Hand-over after the visit to the university robotics laboratory

The laboratory studies how a two-legged machine balances and walks, and wants to enter a humanoid contest with it. They need a pair of walking legs joined by a hip bar, with no trunk, arms or head. Each leg has six driven axes. They want two a year, at about 40,000 euros each.

What they ask:
- At most 900 mm tall and 450 mm wide when standing, and 10 kg, so that one student can lift it.
- It stands on either foot, and takes a 100 mm step in 3 seconds. The knee bends to 80°, and the hip swings 45° forward and back.
- It must not fold up when the power goes. Students work with their hands between the legs.
- It knows its pose at switch-on, without first driving to its end stops.
- It runs on 24 V, like their other machines, from batteries that it carries, for at least 4 minutes of walking.
- A stop button can be hit from behind. It must take a blow of 200 N without the robot tipping over.
- People lean on things. Allow 100 N downward on the front or rear edge of whatever houses the electronics.
- Their host computer's serial cable ends in a 3.5 mm three-pole plug.
- It is used indoors on flat floors, through damp summers and dry winters.
- They repair it themselves, and want few kinds of spare joint drive on the shelf.

There is no payload beyond its own batteries and electronics. The laboratory writes its own gait software and has people who can wire and solder, but no machine tools.

We are a small machine shop that builds research equipment. At two a year nothing can carry the cost of a mould or a press tool, and one fitter will assemble the whole robot.

**Design reasoning**

**One foot on the floor, and no power**

Two lines of the brief set most of this design: it stands on one foot, and it doesn't fold up when the power goes. I start with the load. I put the legs 230 mm apart, which leaves 68 mm between soles 162 mm wide. With the drives chosen below, a leg weighs about 4.8 kg and the pelvis 1.8 kg. The stance hip's roll axis lies 146 mm from the robot's middle and 261 mm from the lifted leg, so it carries 1.8 × 9.81 × 0.146 + 4.8 × 9.81 × 0.261 = 15 N m. A lean adds to that, so I ask for 18.

A planetary gearhead that bears 15 N m continuously is of the 42 mm class, and it runs backwards, so each joint would hang on its brake alone. Strain-wave gears are lighter, but they run backwards too, and ten of them with brakes would take too much of the price. A stock worm gear set holds at rest by its own friction, and a small brake behind it is enough for a joint that moves. I take one with 31 mm centres, module 1.5 and 30:1. Its lead of 4.7 mm on a 17 mm pitch diameter is an angle of 5°, which locks down to a friction of 0.083. I pay for this in efficiency, about 45% at a start.

The worm also turns the motor through a right angle. A motor in line with a pitch axis would start at the hub's face, 41 mm from the leg's middle, and is 87 mm long. The robot would then be 2 × (115 + 41 + 87) = 486 mm wide, over the limit of 450. With worms, the motors lie inside the links and the soles are the widest thing, at 392 mm.

**Twelve axes and few spares**

From the top, each leg has yaw, hip pitch, hip roll, knee, ankle roll and ankle pitch. I would like the hip's axes to meet in one point, because that makes the gait's mathematics easier. But each gear housing is 60 mm across, and a second fork around the first would be much wider than 74 mm. So the roll axis lies 115 mm under the pitch axis, and the software must allow for it. The axes stand at 596, 481, 316, 166 and 79 mm above the floor.

Ten joints share one gear case. Eight have a 22 mm coreless motor with a 21:1 gearhead that gives 0.51 N m: 0.51 × 30 × 0.45 = 6.9 N m at the joint, which I rate at 6.4. The current limit allows 22. On one foot the knee carries about 8.8 kg, so the rating lets it stand 6.4 / 86 N = 74 mm ahead of the load. With all the weight above it over the toe's edge, the ankle's pitch needs about 102 N × 0.16 m = 16 N m, for short moments only.

The hip's roll gets a 26 mm motor, rated at 18 N m and limited to 27, and a wheel 14 mm wide where the others have 11. The case has seats for both motor plates, so the laboratory stocks two kinds of leg drive. At 27 N m the worm's thrust is 27 / 0.0225 = 1,200 N. Two angular-contact bearings take it, one each way, against 3.3 kN static. A shim ground to each drive's measured gap sets their preload. I estimate 145 MPa at the roll wheel's tooth roots; its bronze yields at 280. The output bearings stand 34 mm apart, so a cross moment of 27 N m puts 790 N on each. The wheel's tooth load adds 600 to 700 N at the peak, so if both come together one bearing sees 1.4 to 1.5 kN, against 1.46 kN static. That leaves no margin, so the roll drives need larger output bearings before release.

Yaw carries only about 1.4 N m in stance. A 231:1 gearmotor rated at 2.4 N m drives it directly, through a key. The bending is the harder part: 1.8 × 9.81 × 0.115 + 4.8 × 9.81 × 0.23 = 12.9 N m over bearings 15.5 mm apart is 830 N on each, against 2.26 kN.

**What the links are made of**

The gear cases are sand cast in A356, 20 a year from one pattern. A drum crossed by a barrel is awkward to cut from solid, and a pattern is affordable where a die isn't. The case parts on the plane of the worm's axis, has 1.5° of draft, and is milled only at its faces, seats and holes.

The links are milled from PA6. In aluminium the same walls would weigh 2.4 times as much. The motors sit in hollow blocks 80 mm wide, with 3 mm walls and 8 mm where a drive is screwed on. Nylon creeps under a screw and swells in damp air, so flanged aluminium bushes go through those walls and the clamp closes metal on metal. The caps over the encoders are of the same nylon as their seats, so both swell alike. The hip fork is aluminium with 6 mm walls. The soles are 8 mm acrylic, laser cut, on four corner pads.

Output shafts and hubs are 7075. The hubs are drawn onto the shaft's squares by a screw, and two more screws hold each to the fork.

**Pelvis, wiring and the stop**

An aluminium channel, 282 mm long, carries both yaw housings. Each leg's driver board sits in a box in front, the controller in a case behind, and a battery stands on the bar above each driver's tongue. This spreads the weight fore and aft and keeps the top at 806 mm, screw heads included. The cases are printed in PA12, which needs no tool.

Two 11.1 V packs of 1.5 Ah in series make the 24 V rail, which runs from 25 V down to 21. With every motor at its rating, and 0.5 A for the boards, they give 19 A, so they last 1.5 × 60 / 19 = 4.7 minutes. Each leg has a 25 A fuse and a relay. One contact of the stop button drops both relays, and the other disables every bridge. A key switch in the relays' line keeps them off while its key is out. The button faces up in the robot's middle, 28 mm ahead of the heels' rear edge, so with both feet side by side a blow from above can't tip the robot. There it is farthest from the case's side walls, so the ribs under its lid are 9 mm deep.

Every joint has a potentiometer for its absolute angle. Eight are hollow-shaft ones; four on the right leg sit on the shaft's end. One sleeved loom runs down the back of each leg in four clips, with a loop at each joint between them. The left knee's loop bends to 29 mm, about four cable diameters.

**Building and repair**

The fitter builds ten drives on the bench, screws each into its block, and stacks each leg from the foot up. At a joint he sets the fork over the drive and draws in two hubs. The pelvis is lowered onto both yaw spindles, the yaw motors follow, and then the looms go into open slots with their plugs on. For a repair, the end sensor, where there is one, and the two hubs come off, the links part, and four screws and a plug free the drive. The hubs sit tight on their squares and have no thread for a puller yet; they must get one, as the laboratory has no machine tools.

**Check against the hand-over note**

- Height and width: met, 806 of 900 mm and 392 of 450 mm, before the brakes below lengthen the legs.
- Mass: missed. I set out for 10 kg; the pieces add up to about 11.4. The bronze wheels that one-foot stance needs are part of that. I see no cheap way to save 1.4 kg: would this weight, plus that of the brakes and stronger hip parts below, still suit one student?
- Six driven axes a leg, 24 V (25 down to 21), host plug (3.5 mm, three poles): met.
- Standing on one foot: met on torque with the knee nearly straight, with little to spare at the hip's roll in a full lean: 16 N m of 18, to be worked out again with the brakes' weight. Balance is to be tested; there are no foot sensors.
- Step in 3 s: to be tested. Lifting the knee 70° and lowering it takes 1.75 s at 80°/s.
- Knee and hip travel: met, 90° where 80° is asked, and 55° each way where 45° is. The thigh yoke would meet the hip block at 58°.
- Holding without power: to be tested. At rest the worm joints lock by calculation, but I count on a friction of 0.1 where they need 0.083. A joint that is moving when the power goes, or that is shaken, may creep, and yaw has neither worm nor brake. Every motor needs a small spring-applied brake that shuts when its power goes; its torque, length and price have to be worked out. Thigh and shank must grow to take it, and it must stay under 40 mm, since the yaw motor's hood would then reach 780 + 3 × 40 = 900 mm.
- Pose at switch-on: met, with twelve potentiometers.
- Four minutes: 4.7 by calculation without the brakes, to be tested. To stay open, these may draw 1.5 × 60 / 4 − 19 = 3.5 A in all.
- Stop button: met on tipping for a blow from above with both feet side by side, and by calculation on one foot that stands under its hip. To balance on either foot the weight must come at least 115 − 81 = 34 mm across, and the pelvis comes with it, so a button in the robot's middle then stands over the sole. Set 35 mm to the right, it could still be 35 mm beyond the left sole's inner edge, where 200 N can tip the robot. A level blow from behind would tip it even on both feet, with 200 × 0.75 = 150 N m against about 112 × 0.16 = 18: can we take it that your 200 N comes from above? A blow on one foot also puts 15 + 200 × 0.146 = 44 N m on the hip's roll, where I count on 27 at most. It bends the yaw bearings with at least 12.9 + 200 × 0.115 = 36 N m, which is 2.3 kN on each, against 2.26 kN. So the hip's roll drive must be strengthened for 44 N m, and the yaw bearings must be larger or farther apart. After that it is to be tested, as are the button's strength at 200 N and the cases at 100 N. With both feet side by side, 100 N on the controller's rear edge, 42 mm behind the heels, can't tip the robot: 4.2 N m against about 112 × 0.105 = 12.
- Damp and dry air: to be tested. The nylon forks, 74 mm wide, swell between hubs that a metal shaft holds in place, and the load this puts on hubs and screws has to be worked out.
- Spares: met, with two kinds of leg drive, plus the yaw motor.
- Price: not costed; it has to be, with the brakes and stronger hip parts, against your 40,000 euros. Stock worm sets and motors, one casting pattern and untooled links serve it.

Other trade-offs: a straight leg held 55° forward asks about 12 N m of the hip's pitch, nearly twice its rating, so the motor may lift it but the worm must hold it. Only yaw has a made end stop. The software must keep the legs apart, since about 13° of inward hip roll alone brings a sole to the other leg. Students reach in there, so a cut-out apart from the gait software must drop both relays before the legs close on a hand, at angles to be worked out. Somebody else could release the stop button during such work, so the student presses it and also pulls out the key beside the host jack, which keeps the relays off. The motors' figures need checking against their data sheets before we order.

The brakes, the cut-out, the stronger hip roll drives and yaw bearings, and the hubs' puller threads aren't in the model that follows. We'll release it for building only with all of them; the weight is yours to decide.

design.py (build123d, millimetres) builds the pieces and their assembly, and ends with product, the parts list, where each made piece names the folder of its shop programs. Its other words: bodies: what moves as one, the first standing still; joins: how the copies of a body hold; joints: a tree, each at 0 in the pose drawn; flexible: thin and springy; couples: gears, screws, belts and cables; cables: drawn only; order: each copy with the way it comes from, and how far; show: about six seconds of the product at work; yearly: how many are made in a year; spec: the ratings, loads, sizes and flows of such a product; drives: what moves each axis; balances: it walks, flies, swims or balances. Part 1 of 4:

FILE: design.py
"""Torso-less walking biped: two legs of six driven axes on a hip bar. It faces -y; left and right are its own."""

import math
from collections import namedtuple
from functools import cache

from build123d import *


# ---- Skeleton
LEG_X = 115  # each leg's middle from the robot's
HIP_Z, HIP_ROLL_Z, KNEE_Z, ANKLE_ROLL_Z, ANKLE_Z = 596, 481, 316, 166, 79
ANKLE_ROLL_Y = 24  # the ankle's roll motor stands behind the knee's
SIDES = {"right": -1, "left": 1}

# ---- Screw holes, ISO 273 and ISO 10642
PITCH = {2: 0.4, 3: 0.5, 4: 0.7}
CLEAR = {2: 2.4, 3: 3.4, 4: 4.5}
SINK = {2: 4.48, 3: 6.72, 4: 8.96}
HEAD_BORE, SPOT_FACE_D = 8, 7.5  # room for an M4 cap head
LEAD_IN, SPIGOT_LEAD_IN = 0.5, 0.3
SLIP = 0.04  # play of a pilot or spigot, taken off the shaft
BEARING_GRIP, METAL_GRIP, PLASTIC_GRIP = 0.01, 0.02, 0.08  # press fits: bearing rings, other metal, plastics
SMALL_TAPPING, LARGE_TAPPING = 2.9, 3.9
PILOT = {SMALL_TAPPING: 2.3, LARGE_TAPPING: 3.1}
WASHER_T, DRILL_POINT = 0.8, 0.3  # the point's height over the drill's diameter
BUSH_D, BUSH_FLANGE_D, BUSH_FLANGE_T, BUSH_WALL, BUSH_SQUEEZE = 8, 11, 1.5, 8, 0.1  # M4 nut bushes, and the nylon walls that they squeeze
TIP_D, TIP_L, TIP_SOCKET = 6, 1.3, 1.5  # a bush's tip is a dowel, and stays off its socket's floor
INSERT_D, INSERT_L = 5, 8  # M4 heat-set inserts
SLEEVE_D, SLEEVE_L, SLEEVE_HOLE, SLEEVE_THREAD, SLEEVE_HEAD_D, SLEEVE_HEAD_T = 6, 10, 6.2, 7.5, 12, 1.5  # M4 sleeve nuts

# ---- Ball bearings: bore, outside, width, inner ring's shoulder, mass
Bearing = namedtuple("Bearing", "name bore outside width shoulder grams")
OUTPUT_BEARING = Bearing("6901", 12, 24, 6, 15.8, 10.4)  # sealed, 1.46 kN static
YAW_BEARING = Bearing("6902", 15, 28, 7, 19.2, 16)  # sealed, 2.26 kN static
FAR_BEARING = Bearing("707A", 7, 19, 6, 12, 7.5)  # angular contact, 3.3 kN of static thrust
NEAR_BEARING = Bearing("7900A", 10, 22, 6, 14, 9)  # angular contact, face to face with the far one

# ---- Stock coreless motors with planetary gearheads, such as maxon's DCX with GPX. The face has a pilot and three threads; shafts are ordered to length
Gearmotor = namedtuple("Gearmotor", "head_d head_l can_d can_l encoder_l pilot circle screw screw_l shaft_l")
LEG_MOTOR = Gearmotor(22, 31.7, 22, 47.2, 8.5, 16, 19, 2, 6, 15)  # DCX 22 L with the high-torque GPX 22 HP, shaft with a flat
ROLL_MOTOR = Gearmotor(26, 30.2, 26, 57, 8.5, 17, 21, 3, 8, 20)  # DCX 26 L, GPX 26, shaft with a flat
YAW_MOTOR = Gearmotor(26, 35.5, 22, 34.2, 0, 17, 21, 3, 8, 24)  # DCX 22 S, GPX 26, shaft with a keyway
MOTOR_SHAFT_D, ENCODER_D, MOTOR_PILOT_L, FLAT, FLAT_START = 6, 16, 1.5, 0.5, 4
CUP_FLOOR = 3  # under a gearhead's face: the screws' heads end short of its pilot
SOCKET_L, SOCKET_ROOM, CHIP_ROOM, CHIP_HOLE = 9, 0.5, 1, 4  # the broached hole for a flatted shaft, and the way out for its chips
KEY_W, KEY_L, KEY_END, KEY_SINK, KEYWAY_DEPTH = 2, 18, 1, 1.2, 1  # parallel key DIN 6885 A, and its depth in shaft and hub

# ---- Worm drive. Its frame: z the output axis, x toward the motor, the worm at +y
CENTRES = 31
MODULE, TEETH, PRESSURE_ANGLE, BACKLASH = 1.5, 30, 20, 0.07  # a stock worm gear set for these centres
WORM_LEAD, WHEEL_PITCH_D = math.pi * MODULE, TEETH * MODULE
WORM_PITCH_D = 2 * CENTRES - WHEEL_PITCH_D
WORM_D, WORM_ROOT_D = WORM_PITCH_D + 2 * MODULE, WORM_PITCH_D - 2.5 * MODULE
WORM_L, WORM_BORE, WORM_HUB_D, WORM_PIN_D, WORM_PIN_AT = 20, 8, 12, 3, -13.5
WHEEL_D, WHEEL_W, ROLL_WHEEL_W = WHEEL_PITCH_D + 3 * MODULE, 11, 14  # the hip's roll has the wider wheel
WHEEL_RIM_D, WHEEL_RIM_MOUTH, WHEEL_WEB, WHEEL_BORE, WHEEL_HUB_D, WHEEL_HUB_END = 34.5, 39, 3, 15, 22, 13
WHEEL_PIN_D, WHEEL_PIN_AT = 4, 9.3
FAR_SHOULDER, NEAR_SHOULDER, COLLAR_L = -17, 17, 1.5  # the worm shaft between its bearings, and the output shaft's collar
# Shims are turned thicker than any stack of bearings needs. Each is ground to its own drive's measured gap, a worm's with 0.01 more for preload
SHIM_T, SHIM_STOCK, SHIM_BORE, SHIM_PLAY, RING_ROOM = 1, 0.6, 16, 0.1, 0.2
SHAFT_COLLAR_D, SHAFT_SHOULDER, SHAFT_END, SHAFT_THREAD, SQUARE, SQUARE_R = 17, 14, 27, 12, 9.5, 2.1
BEARING_FACE, OUTPUT_SEAT, FAR_SEAT = SHAFT_SHOULDER + OUTPUT_BEARING.width, OUTPUT_BEARING.outside - BEARING_GRIP, FAR_BEARING.outside - BEARING_GRIP
DRUM_D, DRUM_BACK, COVER_SEAT, DRAFT = 60, 11, 13.5, 1.5
CHAMBER_D, CHAMBER_FLOOR, BOSS_D, BOSS_END, BOSS_FILLET, BOSS_BORE, NOSE_HOLE = 54, 8, 29, 21.5, 2.5, 25, 20
LUG_D, LUG_CIRCLE, LUG_ANGLES, LUG_THREAD = 8, 60.5, (25, 155, 270), 7.5
BARREL_D, BARREL_TIP, BARREL_ROUND = 26, -27, 6
BARREL_BORE, BORE_RELIEF_D, BORE_RELIEF_L = 20.5, 15, 0.6
FLARE_X, FLARE_D, FLANGE_D, FLANGE_BACK, FLANGE_RAKE, MOTOR_FACE = 17, 40, 58, 36, 0.8, 41
MOTOR_CIRCLE, MOTOR_HOLE_ANGLE, DOWEL_D, DOWEL_L = 50, 60, 3, 10
COVER_T, COVER_SPIGOT, COVER_RIM = 2.5, 2, 1.5
MOTOR_FLANGE_T, CAP_D, CAP_H = 7, 35, 8.5
PLATE_FLOOR, PLATE_RIM, PLATE_BOSS_D, PLATE_R, LEAD_SLOT = 2, 1.5, 9, 3.1, 9
Cup = namedtuple("Cup", "d length room")  # a motor plate's; the gear case has a seat for each
LEG_CUP, ROLL_CUP, SEAT_HOLE = Cup(25, 17, 22.4), Cup(30, 12, 27), 38
CAP_SEAT, CAP_WALL, CAP_CROWN_D, CAP_DOME, CAP_EYE, TALL_CAP_H = 32, 1.5, 24, 4, 7, 14.5
BLOCK_SEAT = MOTOR_FACE + MOTOR_FLANGE_T

# ---- Forks and crank hubs
FORK_W, CHEEK_T, CHEEK_R, YOKE_WALL = 74, BUSH_WALL, 20, BUSH_WALL
HUB_D, HUB_NOSE_D, HUB_STEP, CRANK_T, CRANK_W, CRANK_EYE_D, CRANK_R = 16, 15, 26, 4, 12, 20, 14
CRANK_FACE = FORK_W / 2 + CRANK_T
CRANK_SLANT, SQUARE_FLANGE = 45, 32  # of the hubs on the roll axes
HIP_FORK_T, HIP_FORK_DROP, HIP_FORK_BASE, HIP_FORK_NECK, HIP_FORK_R = 6, 61, 34, 28, 4
HIP_FORK_SCREWS, HIP_FORK_TOP, SHORT_BUSH_FLANGE_D = (38, 20), 21, 10
YOKE_BASE, YOKE_IN, YOKE_OUT, YOKE_CHIN, YOKE_SLOPE_END, YOKE_R = BUSH_WALL, 35, 51, 20, 10, 8
KNEE_BASE, KNEE_BASE_T, KNEE_SCREWS, KNEE_HOLE, HEAD_SINK = 43, 11, (66, 50), 11, 4.5
KNEE_SPIGOT, KNEE_PLAY = 2, 0.15
ANKLE_BASE, ANKLE_BASE_T, ANKLE_IN, ANKLE_CROWN, ANKLE_NOTCH, ANKLE_NOTCH_Z, ANKLE_HEEL = 35, 11, 49, 18, 8, 81, 28
ANKLE_EDGE_R, ANKLE_HEEL_Z, WINDOW_R = 4, 25, 8.5
YOKE_WINDOWS, YOKE_WINDOW_AT = ((24, 34), (30, 28)), (10, 24)  # in the base and the rear wall
ANKLE_WINDOWS, ANKLE_WINDOW_AT = ((42, 46), (34, 42)), (-5, 73)
KNEE_WINDOW = (46, 50)

# ---- Motor blocks
BLOCK_W, BLOCK_T, BLOCK_L, BLOCK_R = 80, 64, 60, 3
WALL, SEAT_WALL, POCKET_R, POST_W, POST_L = 3, BUSH_WALL, 6.5, 8, 11
SHANK_WEB, SHANK_POST, FLANGE_PLAY, FOOT_POST, FOOT_POST_H = (-9, -5), (9.5, 17), 2, (10, 13), 12
BLOCK_END = BLOCK_SEAT + BLOCK_L
HIP_TOP, TAIL_END, TAIL_T, RIB_T, RIB_FOOT, HIP_POCKET_R = 72, 30, 10, 4, 44, 8.5
FOOT_BOLTS, FOOT_BOLT_Y, FOOT_BOLT_L, FOOT_BOLT_SINK, WASHER_BORE = (67, 36), -80, 65, 3, 9.5
THIGH_TOP_SCREWS, FOOT_TOP_SCREW = [(-31, -26), (31, -26)], (0, -BLOCK_SEAT - SEAT_WALL / 2)
SOLE_W, SOLE_TOE, SOLE_HEEL, SOLE_T, SOLE_R = 162, 160, 105, 8, 2
PAD_W, PAD_L, PAD_T, PAD_SCREW_GAP = 38, 36, 8, 14

# ---- Sensors and harness
POT_D, POT_L, POT_BUSH_D, POT_BUSH_L, POT_SHAFT_D, POT_SHAFT_L, POT_FACE = 16, 8.5, 7, 6.5, 6, 15, CRANK_FACE + 20
POT_HOLE, POT_FLAT, POT_FLAT_L, POT_TAB_R, TAB_HOLE = POT_BUSH_D + 0.3, 1.5, 7, 7.8, 3  # its flat and its locating tab
COUPLING_D, COUPLING_L, COUPLING_BORE, COUPLING_STEP, PEG_D, PEG_L, PEG_R = 15, 11, 7.5, 4.5, 3, 2, 5.8
RING_POT_D, RING_POT_T, RING_POT_EAR_W, RING_POT_EAR_T, RING_POT_SCREWS, RING_POT_THREAD, RING_ROTOR_D = 24, 4, 6, 2, 34, 5, 18
SHEET_T, BEND_R, ARM_W, ARM_WEB, ARM_SCREW_X, ARM_SCREW_GAP, ARM_END = 1.5, 1.5, 15, 42, 52, 8, 57
BRACKET_SCREWS, BRACKET_END = (72, 81), 86  # ahead of the roll drive's middle
LOOM_D, LEAD_D, SENSOR_LEAD_D, WIRE_D = 7, 4, 2.5, 1.2
CLIP_W, CLIP_T, CLIP_SCREW, CLIP_END, THIGH_CLIP_Z, SHANK_CLIP_X = 10, 1.2, 11.5, 16.5, 84, -26  # P-clips
MOTOR_PLUG, TIE_W = (16, 8, 25), 2.5  # a mated pair, and a cable tie
BLIND_THREAD = 8  # of the sensor and clip screws in nylon

# ---- Pelvis
BAR_L, BAR_D, BAR_H, BAR_T, BAR_Z = 282, 50, 44, 3, 673
BAR_TOP, BAR_FLOOR = BAR_Z + BAR_H, BAR_Z + BAR_T
YAW_SCREWS, STANDOFF_L, STANDOFF_AF = 36, 35, 7
HOUSING_D, HOUSING_FLANGE, HOUSING_FLANGE_T = 40, 43.5, 3  # the flange is faced to suit the channel as measured
HOUSING_PILOT_D, HOUSING_PILOT_L, LEDGE_D, LEDGE_L = 33, 4, 25, 8.5  # the ledge lies between the bearings' outer rings
SPACER_D, SPACER_HOLE, YAW_SEAT = 18, 5, YAW_BEARING.outside - BEARING_GRIP  # the spacer between the inner rings is faced to match the ledge
LOWER_BEARING_Z = BAR_FLOOR - HOUSING_PILOT_L
UPPER_BEARING_Z = LOWER_BEARING_Z + YAW_BEARING.width + LEDGE_L
CIRCLIP_Z, CIRCLIP_ROOM = UPPER_BEARING_Z + YAW_BEARING.width + SHIM_T, 1.5
HOUSING_TOP = CIRCLIP_Z + CIRCLIP_ROOM
SPINDLE_FLANGE_D, SPINDLE_FLANGE_T, SPINDLE_SINK, SPINDLE_SCREWS, SPINDLE_TOP = 46, 5.5, TAIL_T - BUSH_WALL, 24, HOUSING_TOP + RING_POT_T
SPINDLE_Z = HIP_Z + HIP_TOP - SPINDLE_SINK
YAW_RANGE = (-15, 30)
HUB_SCREW_Z, HUB_SCREW_ANGLE = UPPER_BEARING_Z - LEDGE_L / 2, 180 - sum(YAW_RANGE) / 2  # the left one stands out at the bar's end
HUB_SCREW_L, SET_SCREW_L, HUB_SCREW_SLOT, SPINDLE_HOLLOW = 30, 5, (22, 5), 9
STOP_PIN_D, STOP_PIN_L, STOP_PIN_R, STOP_PIN_OUT, STOP_SLOT = 4, 8, 19, 4, 5.4  # the yaw meets this stop 2 degrees past each end of its range
CIRCLIP_GROOVE_D, CIRCLIP_GROOVE_W, CIRCLIP_T = 14.3, 1.1, 1  # DIN 471, 15 x 1
CUP_W, CUP_T, CUP_R, CUP_D, CUP_DROP = 50, 11, 4, 41, 15.5
YAW_FACE = BAR_TOP - CUP_DROP + CUP_FLOOR
HOOD_D, HOOD_L, HOOD_WALL, HOOD_SINK, HOOD_GRIP = 36, 58, 1, 6, 0.08  # the bright cylinders, whose thin slotted skirt gives
HOOD_SLOT, HOOD_PORT_Z, HOOD_GROMMET_BORE, HOOD_GROMMET_D, HOOD_GROMMET_LIP = 8, 12.5, 5, 12, 1.8  # the motor's lead leaves by a grommet
SHELL, SHELL_R, LID_T, SCREW_POST_D, PLAY = 1.6, 2, 1, 7, 0.3  # printed cases
LID_SCREW_IN, PILOT_DEPTH = 5, 10
DRIVER_W, DRIVER_D, DRIVER_H, DRIVER_X, DRIVER_Z = 59, 100, 86, 51.5, 690
TONGUE_W, TONGUE_L, TONGUE_T, GUSSET_L = 18, 40, 11, 12
HOOK_W, HOOK_Z, HOOK_LIP, HOOK_T = 34, 74, 5, 6  # the top of a driver case hangs on its battery case
PORT_D, PORT_X, PORT_Z, GROMMET_BORE, GROMMET_D, GROMMET_LIP = 25, 74, 695, 19, 30, 1.5  # the cable ways in the bar pass an XT60 plug
LOOM_SLOT, LOOM_SLOT_Z, YAW_SLOT, YAW_SLOT_Z = (19.5, 7.4), 705, (7, 4.5), 738  # open to a driver's outer lid
BOARD_T, BOARD_HOLE, BOARD_HOLE_IN, BOARD_R = 1.6, 3.2, 4, 2
DRIVER_BOARD, DRIVER_BOARD_HOLES, BOARD_POST, BOARD_RIB = (92, 66), (60, 58), 7.5, 2.5
BATTERY_W, BATTERY_H, BATTERY_X = 46, 87, 56
BATTERY_D, BATTERY_FLOOR, BATTERY_SCREW_GAP, BATTERY_SEAT, HOOK_GAP = 47, 6, 18, 2.5, 7
PACK, FOAM_T, SIDE_FOAM, TOP_FOAM = (31, 32, 64), 4, (28, 56), (28, 14)  # a pack touches only foam, and can swell by a tenth
CONTROL_W, CONTROL_D, CONTROL_H, CONTROL_Z, CONTROL_LID_T = 96, 122, 36, 668, 2
CONTROL_BOARD, CONTROL_BOARD_Z = (88, 102), 6
CONTROL_SCREWS, CONTROL_SCREW_Z, EAR_W, EAR_L = (103, 17), 689.5, 9, 14
FEED_Y, PACK_Y, BUS_Y, PLUG_Z, PLUG_WINDOW, BUS_WINDOW = -9, 11, 29, 4.1, (17, 10), (13, 7)  # the sockets along the board's sides
SWITCH_AT, SWITCH_HOLE = (22, 26), (19.4, 13)
STOP_AT, STOP_HOLE, TURRET_W, TURRET_H, TURRET_TOP, LID_RIB = (0, -9), 16.2, 26, 22, 3, (3, 9)
JACK_AT, JACK_HOLE = (-4, 40), 6.2  # the host's serial line, in the controller's lid
LOCK_AT, LOCK_HOLE, LOCK_D, LOCK_L, LOCK_NUT_T = (-30, 42), 12.2, 12, 17, 2  # the key switch, beside it

LOW = (Align.CENTER, Align.CENTER, Align.MIN)
HIGH = (Align.CENTER, Align.CENTER, Align.MAX)


def polar(radius, angle):
    return radius * math.cos(math.radians(angle)), radius * math.sin(math.radians(angle))


def corners(width, length):
    return [(i * width / 2, j * length / 2) for i in (-1, 1) for j in (-1, 1)]


def facing(origin, normal, across=None):
    """A face to work from: holes go into it, screws lie on it."""
    across = across or ((0, 1, 0) if abs(normal[0]) == 1 else (1, 0, 0))
    return Plane(origin, across, normal).location


def bore(d, depth):
    Cylinder(d / 2, depth, align=HIGH, mode=Mode.SUBTRACT)


def lead_in(d, size=LEAD_IN):
    Cone(d / 2 - size, d / 2 + size, 2 * size, align=HIGH, mode=Mode.SUBTRACT)


def seat(d, depth):
    bore(d, depth)
    lead_in(d)


def blind_thread(d, depth):
    bore(d, depth)
    bore(d - PITCH[d], depth + 3 * PITCH[d])


def countersunk(d, depth):
    bore(CLEAR[d], depth)
    Cone(CLEAR[d] / 2, SINK[d] / 2, (SINK[d] - CLEAR[d]) / 2, align=HIGH, mode=Mode.SUBTRACT)


def half_section(*points):
    """A profile of (diameter, z) points, to revolve about z."""
    with BuildSketch(Plane.XZ) as profile:
        Polygon(*[(d / 2, z) for d, z in points], align=None)
    return profile.sketch


def d_section(d, flat=FLAT):
    """A round with a flat toward +y."""
    with BuildSketch() as section:
        Circle(d / 2)
        with Locations((0, d / 2 - flat)):
            Rectangle(d, d, align=(Align.CENTER, Align.MIN), mode=Mode.SUBTRACT)
    return section.sketch


def mill_flat(d, start, end, flat=FLAT):
    with Locations((0, d / 2 - flat, start)):
        Box(d, d, end - start, align=(Align.CENTER, Align.MIN, Align.MIN), mode=Mode.SUBTRACT)


def cross_hole(d, z):
    with Locations((0, 0, z)):
        Cylinder(d / 2, WHEEL_D, rotation=(0, 90, 0), mode=Mode.SUBTRACT)


def gearhead_face(cup):
    return MOTOR_FACE - cup.length + CUP_FLOOR


def face_holes(motor):
    return [polar(motor.circle / 2, angle) for angle in (0, 120, 240)]


def near(shapes, *points):
    return [shapes.sort_by_distance((*point, 0)[:3])[0] for point in points]


COVER_HOLES = [polar(LUG_CIRCLE / 2, angle) for angle in LUG_ANGLES]
MOTOR_HOLES = corners(*polar(MOTOR_CIRCLE, MOTOR_HOLE_ANGLE))  # across the output axis, along it
RING_POT_HOLES = [(-RING_POT_SCREWS / 2, 0), (RING_POT_SCREWS / 2, 0)]
CRANK_HOLES = [(-CRANK_R, 0), (CRANK_R, 0)]
ARM_HOLES = [(ARM_SCREW_X, CENTRES + i * ARM_SCREW_GAP / 2) for i in (-1, 1)]
DOWEL_HOLE = (MOTOR_CIRCLE / 2, 0)
PAD_HOLES = [(-PAD_SCREW_GAP / 2, 0), (PAD_SCREW_GAP / 2, 0)]
PAD_PLACES = [(i * (SOLE_W - PAD_W) / 2, y) for i in (-1, 1) for y in (PAD_L / 2 - SOLE_TOE, SOLE_HEEL - PAD_L / 2)]
FOOT_BOLT_HOLES = [(x, FOOT_BOLT_Y + y) for x, y in corners(*FOOT_BOLTS)]


def along_worm(x):
    """In a drive's frame: on the worm's axis, z toward the motor."""
    return Plane((x, CENTRES, 0), (0, 1, 0), (1, 0, 0)).location


# The drives' frames in their links' frames
HIP_DRIVE = Plane((0, 0, 0), (0, -1, 0), (-1, 0, 0)).location
THIGH_DRIVE = Plane((-CENTRES, 0, HIP_ROLL_Z - KNEE_Z), (0, 0, -1), (0, -1, 0)).location
KNEE_DRIVE = Plane((0, 0, 0), (0, 0, -1), (-1, 0, 0)).location
SHANK_DRIVE = Plane((CENTRES, ANKLE_ROLL_Y, ANKLE_ROLL_Z - KNEE_Z), (0, 0, 1), (0, -1, 0)).location
FOOT_DRIVE = Plane((0, 0, 0), (0, -1, 0), (1, 0, 0)).location
YOKE_H = HIP_Z - HIP_FORK_DROP - HIP_ROLL_Z
THIGH_BOTTOM, THIGH_TOP = KNEE_BASE + KNEE_BASE_T, HIP_ROLL_Z - KNEE_Z - BLOCK_SEAT
SHANK_BACK, SHANK_ROLL_SEAT = ANKLE_ROLL_Y + BLOCK_T / 2, ANKLE_ROLL_Z - KNEE_Z + BLOCK_SEAT
ANKLE_RISE = ANKLE_ROLL_Z - ANKLE_Z
# Each P-clip's screw; the loom passes on the -x side of it
HIP_CLIP = facing((0, TAIL_END, HIP_TOP - TAIL_T / 2), (0, 1, 0), (0, 0, 1))
YOKE_CLIP = facing((0, FORK_W / 2, YOKE_H - YOKE_BASE / 2), (0, 1, 0), (0, 0, 1))
THIGH_CLIP = facing(((WALL + POST_W - BLOCK_W) / 2, BLOCK_T / 2, THIGH_CLIP_Z), (0, 1, 0), (-1, 0, 0))
SHANK_CLIP = facing((SHANK_CLIP_X, SHANK_BACK, SHANK_ROLL_SEAT + SEAT_WALL / 2), (0, 1, 0), (-1, 0, 0))
BRACKET_TOP = KNEE_Z - BLOCK_END - ANKLE_ROLL_Z


# ======== Worm drive
def drum_plan():
    with BuildSketch() as plan:
        Circle(DRUM_D / 2)
        with Locations(*COVER_HOLES):
            Circle(LUG_D / 2)
        fillet([v for v in plan.vertices() if any(math.dist((v.X, v.Y), hole) < LUG_D for hole in COVER_HOLES) and abs(math.hypot(v.X, v.Y) - DRUM_D / 2) < 0.01], 3.5)
    return plan.sketch


def gear_case_casting(stock=0):
    """The outside as cast, parted at z = 0, with stock on the cover's seat and the motor's face."""
    with BuildPart() as casting:
        extrude(drum_plan(), amount=COVER_SEAT + stock, taper=DRAFT)
        mirror(extrude(drum_plan(), amount=DRUM_BACK, taper=DRAFT, mode=Mode.PRIVATE), Plane.XY)
        with Locations((0, 0, -DRUM_BACK)):
            Cone(BOSS_D / 2, BOSS_D / 2 + 0.5, BOSS_END - DRUM_BACK, align=HIGH)
        fillet(near(casting.edges(), (BOSS_D / 2 + 0.5, 0, -DRUM_BACK)), BOSS_FILLET)
        with BuildSketch(Plane((0, CENTRES, 0), (1, 0, 0), (0, 0, 1))) as barrel:
            tip, flare = (BARREL_TIP + 1, BARREL_D / 2), (FLARE_X, BARREL_D / 2)
            Polygon((BARREL_TIP, 0), (MOTOR_FACE + 2 * stock, 0), (MOTOR_FACE + 2 * stock, FLANGE_D / 2), (FLANGE_BACK, FLANGE_D / 2),
                    (FLANGE_BACK - FLANGE_RAKE, FLARE_D / 2), flare, tip, align=None)
            fillet(near(barrel.vertices(), tip, flare), BARREL_ROUND)
        revolve(axis=Axis((0, CENTRES, 0), (1, 0, 0)))
    return casting.part


WORM_TIP, WORM_END = FAR_SHOULDER - FAR_BEARING.width, NEAR_SHOULDER + NEAR_BEARING.width


@cache
def make_gear_case():
    with BuildPart() as case:
        add(gear_case_casting())
        with Locations((0, 0, COVER_SEAT)):
            seat(CHAMBER_D, COVER_SEAT + CHAMBER_FLOOR)
            bore(BOSS_BORE, COVER_SEAT + SHAFT_SHOULDER)
            bore(NOSE_HOLE, COVER_SEAT + BOSS_END)
            with Locations(*COVER_HOLES):
                blind_thread(3, LUG_THREAD)
        with Locations((0, 0, -SHAFT_SHOULDER)):
            bore(OUTPUT_SEAT, OUTPUT_BEARING.width)
            lead_in(OUTPUT_SEAT, SPIGOT_LEAD_IN)
        with Locations(along_worm(MOTOR_FACE)):
            seat(ROLL_CUP.d, ROLL_CUP.length + RING_ROOM)
            bore(LEG_CUP.d, LEG_CUP.length + RING_ROOM)
            bore(NEAR_BEARING.outside, MOTOR_FACE - NEAR_SHOULDER + RING_ROOM)
            bore(BARREL_BORE, MOTOR_FACE - FAR_SHOULDER)
            bore(FAR_SEAT, MOTOR_FACE - WORM_TIP)
            bore(BORE_RELIEF_D, MOTOR_FACE - WORM_TIP + BORE_RELIEF_L)  # clears the inner ring
            with Locations(*MOTOR_HOLES):
                bore(CLEAR[4], MOTOR_FACE - FLANGE_BACK)
            with Locations(DOWEL_HOLE):
                bore(DOWEL_D, MOTOR_FLANGE_T)
        for cup, next_bore in ((ROLL_CUP, LEG_CUP.d), (LEG_CUP, NEAR_BEARING.outside)):
            with Locations(along_worm(MOTOR_FACE - cup.length - RING_ROOM)):
                lead_in(next_bore, SPIGOT_LEAD_IN)
        with Locations(along_worm(FLANGE_BACK)), Locations(*MOTOR_HOLES):
            bore(SPOT_FACE_D, 3)
    return case.part


COVER_H = BOSS_END - COVER_SEAT


@cache
def make_gear_cover():
    """Its seat on the case is z = 0. Two lugs on its boss take a potentiometer."""
    with BuildPart() as cover:
        extrude(drum_plan(), amount=COVER_T)
        Cylinder((CHAMBER_D - SLIP) / 2, COVER_SPIGOT, align=HIGH)
        chamfer(cover.edges().group_by(Axis.Z)[0], SPIGOT_LEAD_IN)
        bore(CHAMBER_D - 2 * COVER_RIM, COVER_SPIGOT)
        with BuildSketch() as boss:
            Circle(BOSS_D / 2)
            SlotCenterToCenter(RING_POT_SCREWS, RING_POT_EAR_W)
            fillet(near(boss.vertices(), *corners(BOSS_D - 1, RING_POT_EAR_W)), PLATE_R)
        extrude(amount=COVER_H)
        with Locations(Rot(180, 0, 0)):
            seat(OUTPUT_SEAT, BEARING_FACE - COVER_SEAT)
        with Locations((0, 0, COVER_H)):
            bore(NOSE_HOLE, COVER_H)
            with Locations(*RING_POT_HOLES):
                blind_thread(3, RING_POT_THREAD)
        with Locations((0, 0, COVER_T)), Locations(*COVER_HOLES):
            bore(CLEAR[3], COVER_T)
    return cover.part


WORM_SEAT, NEAR_JOURNAL = WORM_BORE - SLIP / 2, NEAR_BEARING.bore + BEARING_GRIP
WORM_SHAFT_PROFILE = [(FAR_BEARING.bore - 1, WORM_TIP), (FAR_BEARING.bore, WORM_TIP + LEAD_IN), (FAR_BEARING.bore, FAR_SHOULDER + RING_ROOM),
                      (WORM_SEAT, FAR_SHOULDER + RING_ROOM + LEAD_IN), (WORM_SEAT, WORM_L / 2), (WORM_HUB_D, WORM_L / 2), (WORM_HUB_D, NEAR_SHOULDER),
                      (NEAR_JOURNAL, NEAR_SHOULDER), (NEAR_JOURNAL, WORM_END - LEAD_IN), (NEAR_BEARING.bore - 1, WORM_END)]


SOCKET_FLOOR = gearhead_face(LEG_CUP) - LEG_MOTOR.shaft_l - SOCKET_ROOM  # the roll motor's shaft ends at the same place
SOCKET_TOP, SOCKET_MOUTH = SOCKET_FLOOR + SOCKET_L, MOTOR_SHAFT_D + SOCKET_ROOM


@cache
def make_worm_shaft():
    """The worm's thrust goes into the far bearing by its own hub, and into the near one by this shaft's collar. The motor's flat drives it."""
    with BuildPart() as shaft:
        revolve(half_section((CHIP_HOLE, WORM_TIP), *WORM_SHAFT_PROFILE, (CHIP_HOLE, WORM_END)), Axis.Z)
        with Locations((0, 0, WORM_END)):
            bore(SOCKET_MOUTH, WORM_END - SOCKET_TOP)
        with Locations((0, 0, SOCKET_TOP)):
            Cone(0, SOCKET_MOUTH / 2, DRILL_POINT * SOCKET_MOUTH, align=HIGH, mode=Mode.SUBTRACT)
        extrude(Pos(0, 0, SOCKET_FLOOR - CHIP_ROOM) * d_section(MOTOR_SHAFT_D), amount=SOCKET_L + CHIP_ROOM, mode=Mode.SUBTRACT)
        cross_hole(WORM_PIN_D, WORM_PIN_AT)
    return shaft.part


SHIM = (SHIM_BORE, NEAR_BEARING.outside - SHIM_PLAY, SHIM_T)
ROLL_SPACER = (ROLL_MOTOR.pilot, LEG_CUP.d - SHIM_PLAY, LEG_CUP.length - ROLL_CUP.length)


@cache
def make_worm_shim():
    with BuildPart() as shim:
        add(make_ring(*SHIM))
    return shim.part


@cache
def make_roll_spacer():
    """Makes up for the roll motor plate's shorter cup"""
    with BuildPart() as spacer:
        add(make_ring(*ROLL_SPACER))
    return spacer.part


def plate_pocket():
    """Leaves a rim, and bosses for the screws and the dowel. The motor's lead comes out by one of two slots."""
    inside, bosses = FLANGE_D / 2 - PLATE_RIM, [*MOTOR_HOLES, DOWEL_HOLE]
    with BuildSketch() as pocket:
        Circle(inside)
        with Locations(*bosses):
            Circle(PLATE_BOSS_D / 2, mode=Mode.SUBTRACT)
        fillet([v for v in pocket.vertices() if abs(math.hypot(v.X, v.Y) - inside) < 0.01 and any(math.dist((v.X, v.Y), boss) < PLATE_BOSS_D for boss in bosses)], PLATE_R)
        Rectangle(LEAD_SLOT, 2 * FLANGE_D)
    return pocket.sketch


def plate_profile(cup):
    return [(cup.d - 1, -cup.length), (cup.d - SLIP, LEAD_IN - cup.length), (cup.d - SLIP, 0), (FLANGE_D, 0), (FLANGE_D, MOTOR_FLANGE_T)]


@cache
def make_motor_plate(motor, cup):
    """The black ring; z = 0 lies on the gear case. Its cup holds the gearhead, and shuts the worm's bearings in."""
    with BuildPart() as plate:
        revolve(half_section((motor.pilot, -cup.length), *plate_profile(cup), (motor.pilot, MOTOR_FLANGE_T)), Axis.Z)
        extrude(Pos(0, 0, PLATE_FLOOR) * plate_pocket(), amount=MOTOR_FLANGE_T, mode=Mode.SUBTRACT)
        with Locations((0, 0, MOTOR_FLANGE_T)):
            bore(cup.room, BLOCK_SEAT - gearhead_face(cup))
            with Locations(*MOTOR_HOLES):
                bore(CLEAR[4], MOTOR_FLANGE_T)
                bore(TIP_D, TIP_SOCKET)
            with Locations(DOWEL_HOLE):
                bore(DOWEL_D, MOTOR_FLANGE_T)
        with Locations(*[facing((x, y, -cup.length), (0, 0, -1)) for x, y in face_holes(motor)]):
            countersunk(motor.screw, CUP_FLOOR)
    return plate.part


def cap_profiles(height):
    """Outside from the crown, inside from the mouth."""
    shoulder, seat_d, bore_d = height - CAP_DOME, CAP_SEAT + PLASTIC_GRIP, CAP_SEAT - 2 * CAP_WALL
    outside = [(CAP_CROWN_D, height), (CAP_D - 4, height - CAP_DOME / 2 + 0.5), (CAP_D, shoulder), (CAP_D, 0), (seat_d, 0), (seat_d, LEAD_IN - WALL), (CAP_SEAT - 1, -WALL)]
    return outside, [(bore_d, -WALL), (bore_d, shoulder), (CAP_CROWN_D - 2, height - CAP_WALL), (CAP_EYE, height - CAP_WALL)]


@cache
def make_motor_cap(height):
    """Pressed into a block's end wall, over the encoder, whose bright back shows in its eye. Of the block's nylon, so both swell alike in damp air."""
    outside, inside = cap_profiles(height)
    with BuildPart() as cap:
        revolve(half_section((CAP_EYE, height), *outside, *inside), Axis.Z)
    return cap.part


SHAFT_PROFILE = [(OUTPUT_BEARING.bore - 1.2, SHAFT_END), (OUTPUT_BEARING.bore, SHAFT_END - 0.6), (OUTPUT_BEARING.bore, SHAFT_SHOULDER),
                 (WHEEL_BORE - 2 * SPIGOT_LEAD_IN, SHAFT_SHOULDER), (WHEEL_BORE - SLIP / 2, SHAFT_SHOULDER - SPIGOT_LEAD_IN)]
SHAFT_COLLAR = [(WHEEL_BORE - SLIP / 2, -WHEEL_WEB / 2), (SHAFT_COLLAR_D, -WHEEL_WEB / 2), (SHAFT_COLLAR_D, -WHEEL_WEB / 2 - COLLAR_L), (WHEEL_BORE - SLIP / 2, -WHEEL_WEB / 2 - COLLAR_L)]
SQUARE_FOOT = BEARING_FACE - 0.5


@cache
def make_output_shaft():
    """Its squares are tight in the hubs, whose screws draw them on."""
    with BuildPart() as shaft:
        revolve(half_section((0, SHAFT_END), *SHAFT_PROFILE, *SHAFT_COLLAR, *[(d, -z) for d, z in SHAFT_PROFILE[::-1]], (0, -SHAFT_END)), Axis.Z)
        for way in (1, -1):
            end = facing((0, 0, way * SHAFT_END), (0, 0, way))
            with BuildSketch(Plane(end)):
                Circle(WHEEL_BORE / 2)
                RectangleRounded(SQUARE + METAL_GRIP, SQUARE + METAL_GRIP, SQUARE_R + METAL_GRIP / 2, mode=Mode.SUBTRACT)
            extrude(amount=SQUARE_FOOT - SHAFT_END, mode=Mode.SUBTRACT)
            with Locations(end):
                blind_thread(4, SHAFT_THREAD)
        cross_hole(WHEEL_PIN_D, WHEEL_PIN_AT)
    return shaft.part


HUB_PROFILE = [(HUB_NOSE_D - 0.8, BEARING_FACE), (HUB_NOSE_D, BEARING_FACE + 0.4), (HUB_NOSE_D, HUB_STEP), (HUB_D - SLIP, HUB_STEP + 0.5), (HUB_D - SLIP, FORK_W / 2)]
SQUARE_FLOOR = SHAFT_END + 0.5


def hub_with(flange):
    """z = 0 is the drive's middle: the nose bears on the inner ring, the flange on the fork's cheek. The flat or the peg's hole clocks a potentiometer."""
    with BuildPart() as hub:
        revolve(half_section((0, BEARING_FACE), *HUB_PROFILE, (0, FORK_W / 2)), Axis.Z)
        extrude(Pos(0, 0, FORK_W / 2) * flange, amount=CRANK_T)
        with BuildSketch(Plane.XY.offset(BEARING_FACE)):
            RectangleRounded(SQUARE, SQUARE, SQUARE_R)
        extrude(amount=SQUARE_FLOOR - BEARING_FACE, mode=Mode.SUBTRACT)
        mill_flat(HUB_NOSE_D, BEARING_FACE, HUB_STEP)
        with Locations((0, 0, CRANK_FACE)):
            bore(CLEAR[4], CRANK_FACE)
            with Locations((0, PEG_R)):
                bore(PEG_D, PEG_L + 0.5)
        with Locations(facing((0, 0, FORK_W / 2), (0, 0, -1))), Locations(*CRANK_HOLES):
            bore(CLEAR[4], CRANK_T)
            bore(TIP_D, TIP_SOCKET)
    return hub.part


@cache
def make_crank_hub():
    with BuildSketch() as crank:
        SlotCenterToCenter(2 * CRANK_R, CRANK_W)
        Circle(CRANK_EYE_D / 2)
        fillet(near(crank.vertices(), *corners(HUB_D, CRANK_W)), POCKET_R)
    return hub_with(crank.sketch)


@cache
def make_square_hub():
    with BuildSketch() as flange:
        RectangleRounded(SQUARE_FLANGE, SQUARE_FLANGE, BLOCK_R, rotation=CRANK_SLANT)
    return hub_with(flange.sketch)


def bush_profile(d, length, flange_d):
    """From the tip to the flange's back; z = 0 lies on the piece that is screwed on."""
    tip, grip = TIP_D - SLIP / 2, PLASTIC_GRIP if d > TIP_D else METAL_GRIP
    shoulder = [(d - SLIP / 2, 0)] if d > TIP_D else []
    return [(tip - 2 * SPIGOT_LEAD_IN, TIP_L), (tip, TIP_L - SPIGOT_LEAD_IN), (tip, 0), *shoulder, (d + grip, -LEAD_IN), (d + grip, -length),
            (flange_d, -length), (flange_d, -length - BUSH_FLANGE_T)]


# In nylon the knurled shank is shorter than the wall: the flange squeezes the wall, and then the shoulder seats on metal, with 170 MPa at 3 N m
NUT_BUSH = (BUSH_D, BUSH_WALL - BUSH_SQUEEZE, BUSH_FLANGE_D)
SHORT_NUT_BUSH = (TIP_D, HIP_FORK_T, SHORT_BUSH_FLANGE_D)  # in the hip fork, whose metal takes the whole clamp


@cache
def make_nut_bush(d, length, flange_d):
    """Pressed through a wall from behind"""
    with BuildPart() as bush:
        revolve(half_section((4, TIP_L), *bush_profile(d, length, flange_d), (4, -length - BUSH_FLANGE_T)), Axis.Z)
    return bush.part


# ======== Links. Handed ones are drawn for the right leg, whose inner side is +x
def motor_seat(drive):
    """The motor goes through the seat wall, and the gear case and its plate are screwed to nut bushes in it."""
    with Locations(drive * along_worm(BLOCK_SEAT) * Rot(180, 0, 0)):
        seat(SEAT_HOLE, SEAT_WALL)
        with Locations(*MOTOR_HOLES):
            bore(BUSH_D, SEAT_WALL)


def cap_hole(drive):
    with Locations(drive * along_worm(BLOCK_END)):
        bore(CAP_SEAT, WALL)


def arm_threads(drive):
    with Locations(drive * Pos(0, 0, BLOCK_W / 2)), Locations(*ARM_HOLES):
        blind_thread(3, BLIND_THREAD)


def clip_thread(place):
    with Locations(place):
        blind_thread(4, BLIND_THREAD)


def hub_seats(axis, crank_angle, wall, bush_d=BUSH_D):
    """Both cheeks take a hub and two nut bushes. The axis lies along the place's z."""
    with Locations(axis * Rot(0, 0, crank_angle)), Locations(facing((0, 0, FORK_W / 2), (0, 0, 1)), facing((0, 0, -FORK_W / 2), (0, 0, -1))):
        seat(HUB_D, wall)
        with Locations(*CRANK_HOLES):
            bore(bush_d, wall)


def window(place, size, depth):
    with BuildSketch(Plane(place)) as opening:
        RectangleRounded(*size, WINDOW_R)
    extrude(opening.sketch, amount=-depth, mode=Mode.SUBTRACT)


def pocket_between_posts(width, length, post_w=POST_W, post_l=POST_L):
    with BuildSketch() as pocket:
        RectangleRounded(width - 2 * post_w, length, POCKET_R)
        RectangleRounded(width, length - 2 * post_l, POCKET_R)
    return pocket.sketch


POCKET_W, POCKET_L = BLOCK_W - 2 * WALL, BLOCK_L - SEAT_WALL - WALL
POCKET_Y = -BLOCK_SEAT - SEAT_WALL - POCKET_L / 2
HIP_BOTTOM, FOOT_TOP = CENTRES - BLOCK_T / 2, BLOCK_T / 2 - CENTRES


@cache
def make_hip_block():
    """Origin where the yaw and pitch axes cross. A ribbed tail reaches over the drive to the yaw spindle."""
    with BuildPart() as block:
        with BuildSketch(Plane.XY.offset(HIP_BOTTOM)), Locations((0, (TAIL_END - BLOCK_END) / 2)):
            RectangleRounded(BLOCK_W, TAIL_END + BLOCK_END, BLOCK_R)
        extrude(amount=HIP_TOP - HIP_BOTTOM)
        with BuildSketch(Plane.XZ.offset(BLOCK_SEAT)):
            with Locations((0, RIB_FOOT)):
                Rectangle(BLOCK_W, BLOCK_T, align=(Align.CENTER, Align.MAX))
            with Locations((0, HIP_TOP - TAIL_T)):
                RectangleRounded(BLOCK_W - 2 * RIB_T, BLOCK_T, HIP_POCKET_R, align=(Align.CENTER, Align.MAX))
        extrude(amount=-BLOCK_SEAT - TAIL_END, mode=Mode.SUBTRACT)
        with BuildSketch(Plane.XY.offset(HIP_BOTTOM)), Locations((0, POCKET_Y)):
            RectangleRounded(POCKET_W, POCKET_L, HIP_POCKET_R)
        extrude(amount=HIP_TOP - WALL - HIP_BOTTOM, mode=Mode.SUBTRACT)
        with Locations((0, 0, HIP_TOP)):
            bore(SPINDLE_FLANGE_D, SPINDLE_SINK)
            with GridLocations(SPINDLE_SCREWS, SPINDLE_SCREWS, 2, 2):
                bore(BUSH_D, TAIL_T)
        motor_seat(HIP_DRIVE)
        cap_hole(HIP_DRIVE)
        arm_threads(HIP_DRIVE)
        clip_thread(HIP_CLIP)
    return block.part


@cache
def make_hip_fork():
    """Origin on the hip's pitch axis."""
    floor = HIP_FORK_T - HIP_FORK_DROP
    with BuildPart() as fork:
        with BuildSketch(Plane.YZ) as cheek:
            Polygon((-HIP_FORK_BASE / 2, -HIP_FORK_DROP), (HIP_FORK_BASE / 2, -HIP_FORK_DROP), (HIP_FORK_BASE / 2, floor), (HIP_FORK_NECK / 2, HIP_FORK_TOP),
                    (-HIP_FORK_NECK / 2, HIP_FORK_TOP), (-HIP_FORK_BASE / 2, floor), align=None)
            fillet(cheek.vertices().group_by(Axis.Y)[-1], CRANK_W)
        extrude(amount=FORK_W / 2, both=True)
        with BuildSketch(Plane.XZ), Locations((0, floor)):
            RectangleRounded(FORK_W - 2 * HIP_FORK_T, 2 * HIP_FORK_DROP, HIP_FORK_R, align=(Align.CENTER, Align.MIN))
        extrude(amount=HIP_FORK_BASE, both=True, mode=Mode.SUBTRACT)
        hub_seats(HIP_DRIVE, 90, HIP_FORK_T, TIP_D)
        with Locations(facing((0, 0, -HIP_FORK_DROP), (0, 0, -1))), GridLocations(*HIP_FORK_SCREWS, 2, 2):
            bore(CLEAR[4], HIP_FORK_T)
            bore(TIP_D, TIP_SOCKET)
    return fork.part


@cache
def make_right_thigh_yoke():
    """Origin on the leg's middle, level with the hip's roll axis. The slope leaves the thigh room to swing in."""
    with BuildPart() as yoke:
        with BuildSketch(Plane.XZ) as wall:
            chin = [(-YOKE_OUT, -YOKE_CHIN), (0, -YOKE_CHIN), (YOKE_IN, YOKE_SLOPE_END)]
            Polygon(*chin, (YOKE_IN, YOKE_H), (-YOKE_OUT, YOKE_H), align=None)
            fillet(near(wall.vertices(), *chin), YOKE_R)
        extrude(amount=FORK_W / 2, both=True)
        with Locations((0, 0, YOKE_H - YOKE_BASE)):
            Box(2 * YOKE_OUT, FORK_W - 2 * YOKE_WALL, YOKE_H + YOKE_CHIN, align=HIGH, mode=Mode.SUBTRACT)
        hub_seats(Pos(0, 0, KNEE_Z - HIP_ROLL_Z) * THIGH_DRIVE, -CRANK_SLANT, YOKE_WALL)
        with Locations((0, 0, YOKE_H)), GridLocations(*HIP_FORK_SCREWS, 2, 2):
            bore(BUSH_D, YOKE_BASE)
        window(Pos(0, 0, YOKE_H), YOKE_WINDOWS[0], YOKE_BASE)
        window(facing((YOKE_WINDOW_AT[0], FORK_W / 2, YOKE_WINDOW_AT[1]), (0, 1, 0)), YOKE_WINDOWS[1], YOKE_WALL)
        clip_thread(YOKE_CLIP)
    return yoke.part


@cache
def make_left_thigh_yoke():
    with BuildPart() as yoke:
        add(mirror(make_right_thigh_yoke(), Plane.YZ, mode=Mode.PRIVATE))
    return yoke.part


@cache
def make_thigh_block():
    """Origin on the knee's axis."""
    with BuildPart() as block:
        with BuildSketch(Plane.XY.offset(THIGH_BOTTOM)):
            RectangleRounded(BLOCK_W, BLOCK_T, BLOCK_R)
        extrude(amount=THIGH_TOP - THIGH_BOTTOM)
        extrude(Pos(0, 0, THIGH_BOTTOM) * pocket_between_posts(POCKET_W, BLOCK_T - 2 * WALL), amount=THIGH_TOP - SEAT_WALL - THIGH_BOTTOM, mode=Mode.SUBTRACT)
        motor_seat(THIGH_DRIVE)
        with Locations(facing((0, 0, THIGH_BOTTOM), (0, 0, -1))), GridLocations(*KNEE_SCREWS, 2, 2):
            bore(INSERT_D, KNEE_HOLE)
        clip_thread(THIGH_CLIP)
        with Locations((0, 0, THIGH_TOP)), Locations(*THIGH_TOP_SCREWS):
            blind_thread(4, BLIND_THREAD)
    return block.part


@cache
def make_knee_fork():
    """Origin on the knee's axis. Its base is screwed under the thigh block, and a spigot enters the block's pocket."""
    with BuildPart() as fork:
        with BuildSketch(Plane.YZ):
            Circle(CHEEK_R)
            Rectangle(2 * CHEEK_R, KNEE_BASE, align=(Align.CENTER, Align.MIN))
        extrude(amount=FORK_W / 2, both=True)
        Box(FORK_W - 2 * CHEEK_T, BLOCK_T, 2 * KNEE_BASE, mode=Mode.SUBTRACT)
        with BuildSketch(Plane.XY.offset(KNEE_BASE)):
            RectangleRounded(BLOCK_W, BLOCK_T, BLOCK_R)
        extrude(amount=KNEE_BASE_T)
        with BuildSketch(Plane.XY.offset(THIGH_BOTTOM)):
            RectangleRounded(POCKET_W - 2 * POST_W - KNEE_PLAY, BLOCK_T - 2 * WALL - KNEE_PLAY, POCKET_R)
        extrude(amount=KNEE_SPIGOT)
        window(Pos(0, 0, THIGH_BOTTOM + KNEE_SPIGOT), KNEE_WINDOW, KNEE_BASE_T + KNEE_SPIGOT)
        hub_seats(KNEE_DRIVE, 90, CHEEK_T)
        with Locations(facing((0, 0, KNEE_BASE), (0, 0, -1))), GridLocations(*KNEE_SCREWS, 2, 2):
            bore(CLEAR[4], KNEE_BASE_T)
            bore(HEAD_BORE, HEAD_SINK)
    return fork.part

@cache
def make_shank_block():
    """Origin on the knee's axis. The knee's motor hangs in its front half, the ankle's roll motor stands in its rear half."""
    front = -CENTRES - BLOCK_T / 2
    with BuildPart() as block:
        with BuildSketch(Plane.XY.offset(-BLOCK_END)), Locations((0, (front + SHANK_BACK) / 2)):
            RectangleRounded(BLOCK_W, SHANK_BACK - front, BLOCK_R)
        extrude(amount=BLOCK_L)
        with BuildSketch(Plane.XY.offset(-BLOCK_END)), Locations((0, SHANK_WEB[0])):
            length = SHANK_WEB[0] - front - WALL
            with Locations((-SHANK_POST[0] / 2, 0)):
                RectangleRounded(POCKET_W - SHANK_POST[0], length, POCKET_R, align=(Align.CENTER, Align.MAX))
            RectangleRounded(POCKET_W, length - SHANK_POST[1], POCKET_R, align=(Align.CENTER, Align.MAX))
        extrude(amount=BLOCK_L - SEAT_WALL, mode=Mode.SUBTRACT)
        with BuildSketch(Plane.XZ.offset(-SHANK_BACK)), Locations((0, -BLOCK_SEAT - WALL)):
            RectangleRounded(POCKET_W, -BLOCK_SEAT - WALL - SHANK_ROLL_SEAT - SEAT_WALL, POCKET_R, align=(Align.CENTER, Align.MAX))
        extrude(amount=SHANK_BACK - SHANK_WEB[1], mode=Mode.SUBTRACT)
        with BuildSketch(Plane.XY.offset(-BLOCK_END)), Locations((0, ANKLE_ROLL_Y)):  # room for the flange and the motor's lead
            Circle((FLANGE_D + FLANGE_PLAY) / 2)
            Rectangle(FLANGE_D + FLANGE_PLAY, BLOCK_T, align=(Align.CENTER, Align.MIN))
        extrude(amount=BLOCK_END + SHANK_ROLL_SEAT, mode=Mode.SUBTRACT)
        motor_seat(KNEE_DRIVE)
        motor_seat(SHANK_DRIVE)
        with Locations((0, ANKLE_ROLL_Y, -BLOCK_SEAT)):
            bore(CAP_SEAT, WALL)
        arm_threads(KNEE_DRIVE)
        with Locations(*[facing((CENTRES, ANKLE_ROLL_Y - ahead, -BLOCK_END), (0, 0, -1)) for ahead in BRACKET_SCREWS]):
            blind_thread(3, BLIND_THREAD)
        clip_thread(SHANK_CLIP)
    return block.part


@cache
def make_right_ankle_link():
    """Origin on the ankle's pitch axis. A yoke for the roll drive stands on a fork for the pitch drive."""
    outer, top, front = -FORK_W / 2, ANKLE_RISE + ANKLE_CROWN, ANKLE_ROLL_Y - FORK_W / 2
    with BuildPart() as link:
        with BuildSketch(Plane.YZ):
            Circle(CHEEK_R)
            Polygon((-CHEEK_R, 0), (CHEEK_R, 0), (ANKLE_HEEL, ANKLE_HEEL_Z), (ANKLE_HEEL, ANKLE_BASE), (front, ANKLE_BASE), align=None)
        extrude(amount=FORK_W / 2, both=True)
        Box(FORK_W - 2 * CHEEK_T, FORK_W, 2 * ANKLE_BASE, mode=Mode.SUBTRACT)
        with BuildSketch(Plane.XZ.offset(-ANKLE_ROLL_Y)) as wall:
            crown = [(ANKLE_IN, top), (outer + ANKLE_NOTCH, top)]
            Polygon((outer, ANKLE_BASE), (ANKLE_IN, ANKLE_BASE), *crown, (outer + ANKLE_NOTCH, ANKLE_NOTCH_Z + ANKLE_NOTCH), (outer, ANKLE_NOTCH_Z), align=None)
            inside = near(wall.vertices(), (outer + ANKLE_NOTCH, ANKLE_NOTCH_Z + ANKLE_NOTCH))
            fillet(inside, HIP_POCKET_R)
            fillet(near(wall.vertices(), *crown), ANKLE_EDGE_R)
        extrude(amount=FORK_W / 2, both=True)
        with Locations((0, ANKLE_ROLL_Y, ANKLE_BASE + ANKLE_BASE_T)):
            Box(2 * ANKLE_IN, FORK_W - 2 * YOKE_WALL, top, align=LOW, mode=Mode.SUBTRACT)
        window(Pos(0, ANKLE_ROLL_Y, ANKLE_BASE + ANKLE_BASE_T), ANKLE_WINDOWS[0], ANKLE_BASE_T)
        window(facing((ANKLE_WINDOW_AT[0], ANKLE_ROLL_Y + FORK_W / 2, ANKLE_WINDOW_AT[1]), (0, 1, 0)), ANKLE_WINDOWS[1], YOKE_WALL)
        hub_seats(FOOT_DRIVE, 0, CHEEK_T)
        hub_seats(Pos(0, 0, KNEE_Z - ANKLE_Z) * SHANK_DRIVE, -CRANK_SLANT, YOKE_WALL)
    return link.part


@cache
def make_left_ankle_link():
    with BuildPart() as link:
        add(mirror(make_right_ankle_link(), Plane.YZ, mode=Mode.PRIVATE))
    return link.part


@cache
def make_foot_block():
    """Origin on the ankle's pitch axis. The sole shuts its underside."""
    with BuildPart() as block:
        with BuildSketch(Plane.XY.offset(FOOT_TOP)), Locations((0, -BLOCK_SEAT - BLOCK_L / 2)):
            RectangleRounded(BLOCK_W, BLOCK_L, BLOCK_R)
        extrude(amount=-BLOCK_T)
        extrude(Pos(0, POCKET_Y, FOOT_TOP - BLOCK_T) * pocket_between_posts(POCKET_W, POCKET_L, *FOOT_POST), amount=BLOCK_T - WALL, mode=Mode.SUBTRACT)
        with BuildSketch(Plane.XY.offset(FOOT_TOP - BLOCK_T)), Locations((0, POCKET_Y)):  # the posts end above the nut bushes
            RectangleRounded(POCKET_W, POCKET_L, POCKET_R)
        extrude(amount=BLOCK_T - FOOT_POST_H, mode=Mode.SUBTRACT)
        with Locations((0, 0, FOOT_TOP)), Locations(*FOOT_BOLT_HOLES):
            bore(CLEAR[4], BLOCK_T)
            bore(WASHER_BORE, FOOT_BOLT_SINK)
        with Locations((*FOOT_TOP_SCREW, FOOT_TOP)):
            blind_thread(4, BLIND_THREAD)
        motor_seat(FOOT_DRIVE)
        cap_hole(FOOT_DRIVE)
        arm_threads(FOOT_DRIVE)
    return block.part


SOLE_SCREW_HOLES = [(x + dx, y + dy) for x, y in PAD_PLACES for dx, dy in PAD_HOLES]


@cache
def make_sole():
    with BuildPart() as sole:
        with BuildSketch(), Locations((0, (SOLE_HEEL - SOLE_TOE) / 2)):
            RectangleRounded(SOLE_W, SOLE_HEEL + SOLE_TOE, SOLE_R)
        extrude(amount=SOLE_T)
        with Locations((0, 0, SOLE_T)):
            with Locations(*FOOT_BOLT_HOLES):
                bore(SLEEVE_HOLE, SOLE_T)
            with Locations(*SOLE_SCREW_HOLES):
                bore(CLEAR[3], SOLE_T)
    return sole.part


@cache
def make_sole_pad():
    with BuildPart() as pad:
        with BuildSketch():
            RectangleRounded(PAD_W, PAD_L, SOLE_R)
            with Locations(*PAD_HOLES):
                Circle(3 / 2, mode=Mode.SUBTRACT)
        extrude(amount=PAD_T)
    return pad.part


# ======== Sensor mounts, in the drive's frame
def bent_strip(*middle):
    """The edge view of a sheet strip, bent at each inner point of its middle line."""
    with BuildSketch(Plane.XZ) as edge:
        with BuildLine() as line:
            FilletPolyline(*middle, radius=BEND_R + SHEET_T / 2)
        trace(line.line, SHEET_T)
    return edge.sketch


ARM_LEVELS = (POT_FACE - SHEET_T / 2, (BLOCK_W + SHEET_T) / 2)
ARM_KNEE = (ARM_WEB - 2 * SHEET_T - BEND_R - 4 - CRANK_W / 2, CENTRES)
ARM_SLANT = math.degrees(math.atan2(ARM_KNEE[1], ARM_KNEE[0]))


def arm_plan(end=ARM_END):
    with BuildSketch() as plan:
        with BuildLine() as line:
            FilletPolyline((0, 0), ARM_KNEE, (end, CENTRES), radius=CRANK_W)
        trace(line.line, ARM_W)
        Circle(ARM_W / 2)
        Circle(POT_HOLE / 2, mode=Mode.SUBTRACT)
        with Locations(polar(POT_TAB_R, ARM_SLANT)):
            Circle(TAB_HOLE / 2, mode=Mode.SUBTRACT)
    return plan.sketch


@cache
def make_sensor_arm():
    """Holds a potentiometer on a pitch axis from the motor's block."""
    with BuildPart() as arm:
        extrude(bent_strip((-ARM_W, ARM_LEVELS[0]), (ARM_WEB, ARM_LEVELS[0]), (ARM_WEB, ARM_LEVELS[1]), (ARM_END, ARM_LEVELS[1])), amount=2 * CENTRES, both=True)
        extrude(arm_plan(), amount=POT_FACE + 1, dir=(0, 0, 1), mode=Mode.INTERSECT)
        with Locations((0, 0, POT_FACE)), Locations(*ARM_HOLES):
            bore(CLEAR[3], POT_FACE)
    return arm.part


@cache
def make_sensor_bracket():
    """Hangs under the shank block and holds the potentiometer in front of the ankle's roll axis."""
    with BuildPart() as bracket:
        foot = BRACKET_TOP - SHEET_T / 2
        extrude(bent_strip((0, ARM_LEVELS[0]), (foot, ARM_LEVELS[0]), (foot, BRACKET_END)), amount=ARM_W / 2, both=True)
        with Locations((0, 0, POT_FACE)):
            Cylinder(ARM_W / 2, SHEET_T, align=HIGH)
            bore(POT_HOLE, SHEET_T)
            with Locations((POT_TAB_R, 0)):
                bore(TAB_HOLE, SHEET_T)
        with Locations(*[facing((BRACKET_TOP, 0, ahead), (1, 0, 0)) for ahead in BRACKET_SCREWS]):
            bore(CLEAR[3], SHEET_T)
    return bracket.part


@cache
def make_sensor_coupling():
    """Stands on a hub, clear of its screw. Its peg and its flat set the potentiometer's shaft to the joint."""
    with BuildPart() as coupling:
        Cylinder(COUPLING_D / 2, COUPLING_L, align=LOW)
        with Locations((0, PEG_R)):
            Cylinder((PEG_D + PLASTIC_GRIP) / 2, PEG_L, align=HIGH)
        extrude(d_section(POT_SHAFT_D - PLASTIC_GRIP, POT_FLAT), amount=COUPLING_L, mode=Mode.SUBTRACT)
        with Locations(Rot(180, 0, 0)):
            bore(COUPLING_BORE, COUPLING_STEP)
    return coupling.part


# ======== Pelvis
BATTERY_HOLES = [(0, i * BATTERY_SCREW_GAP / 2) for i in (-1, 1)]
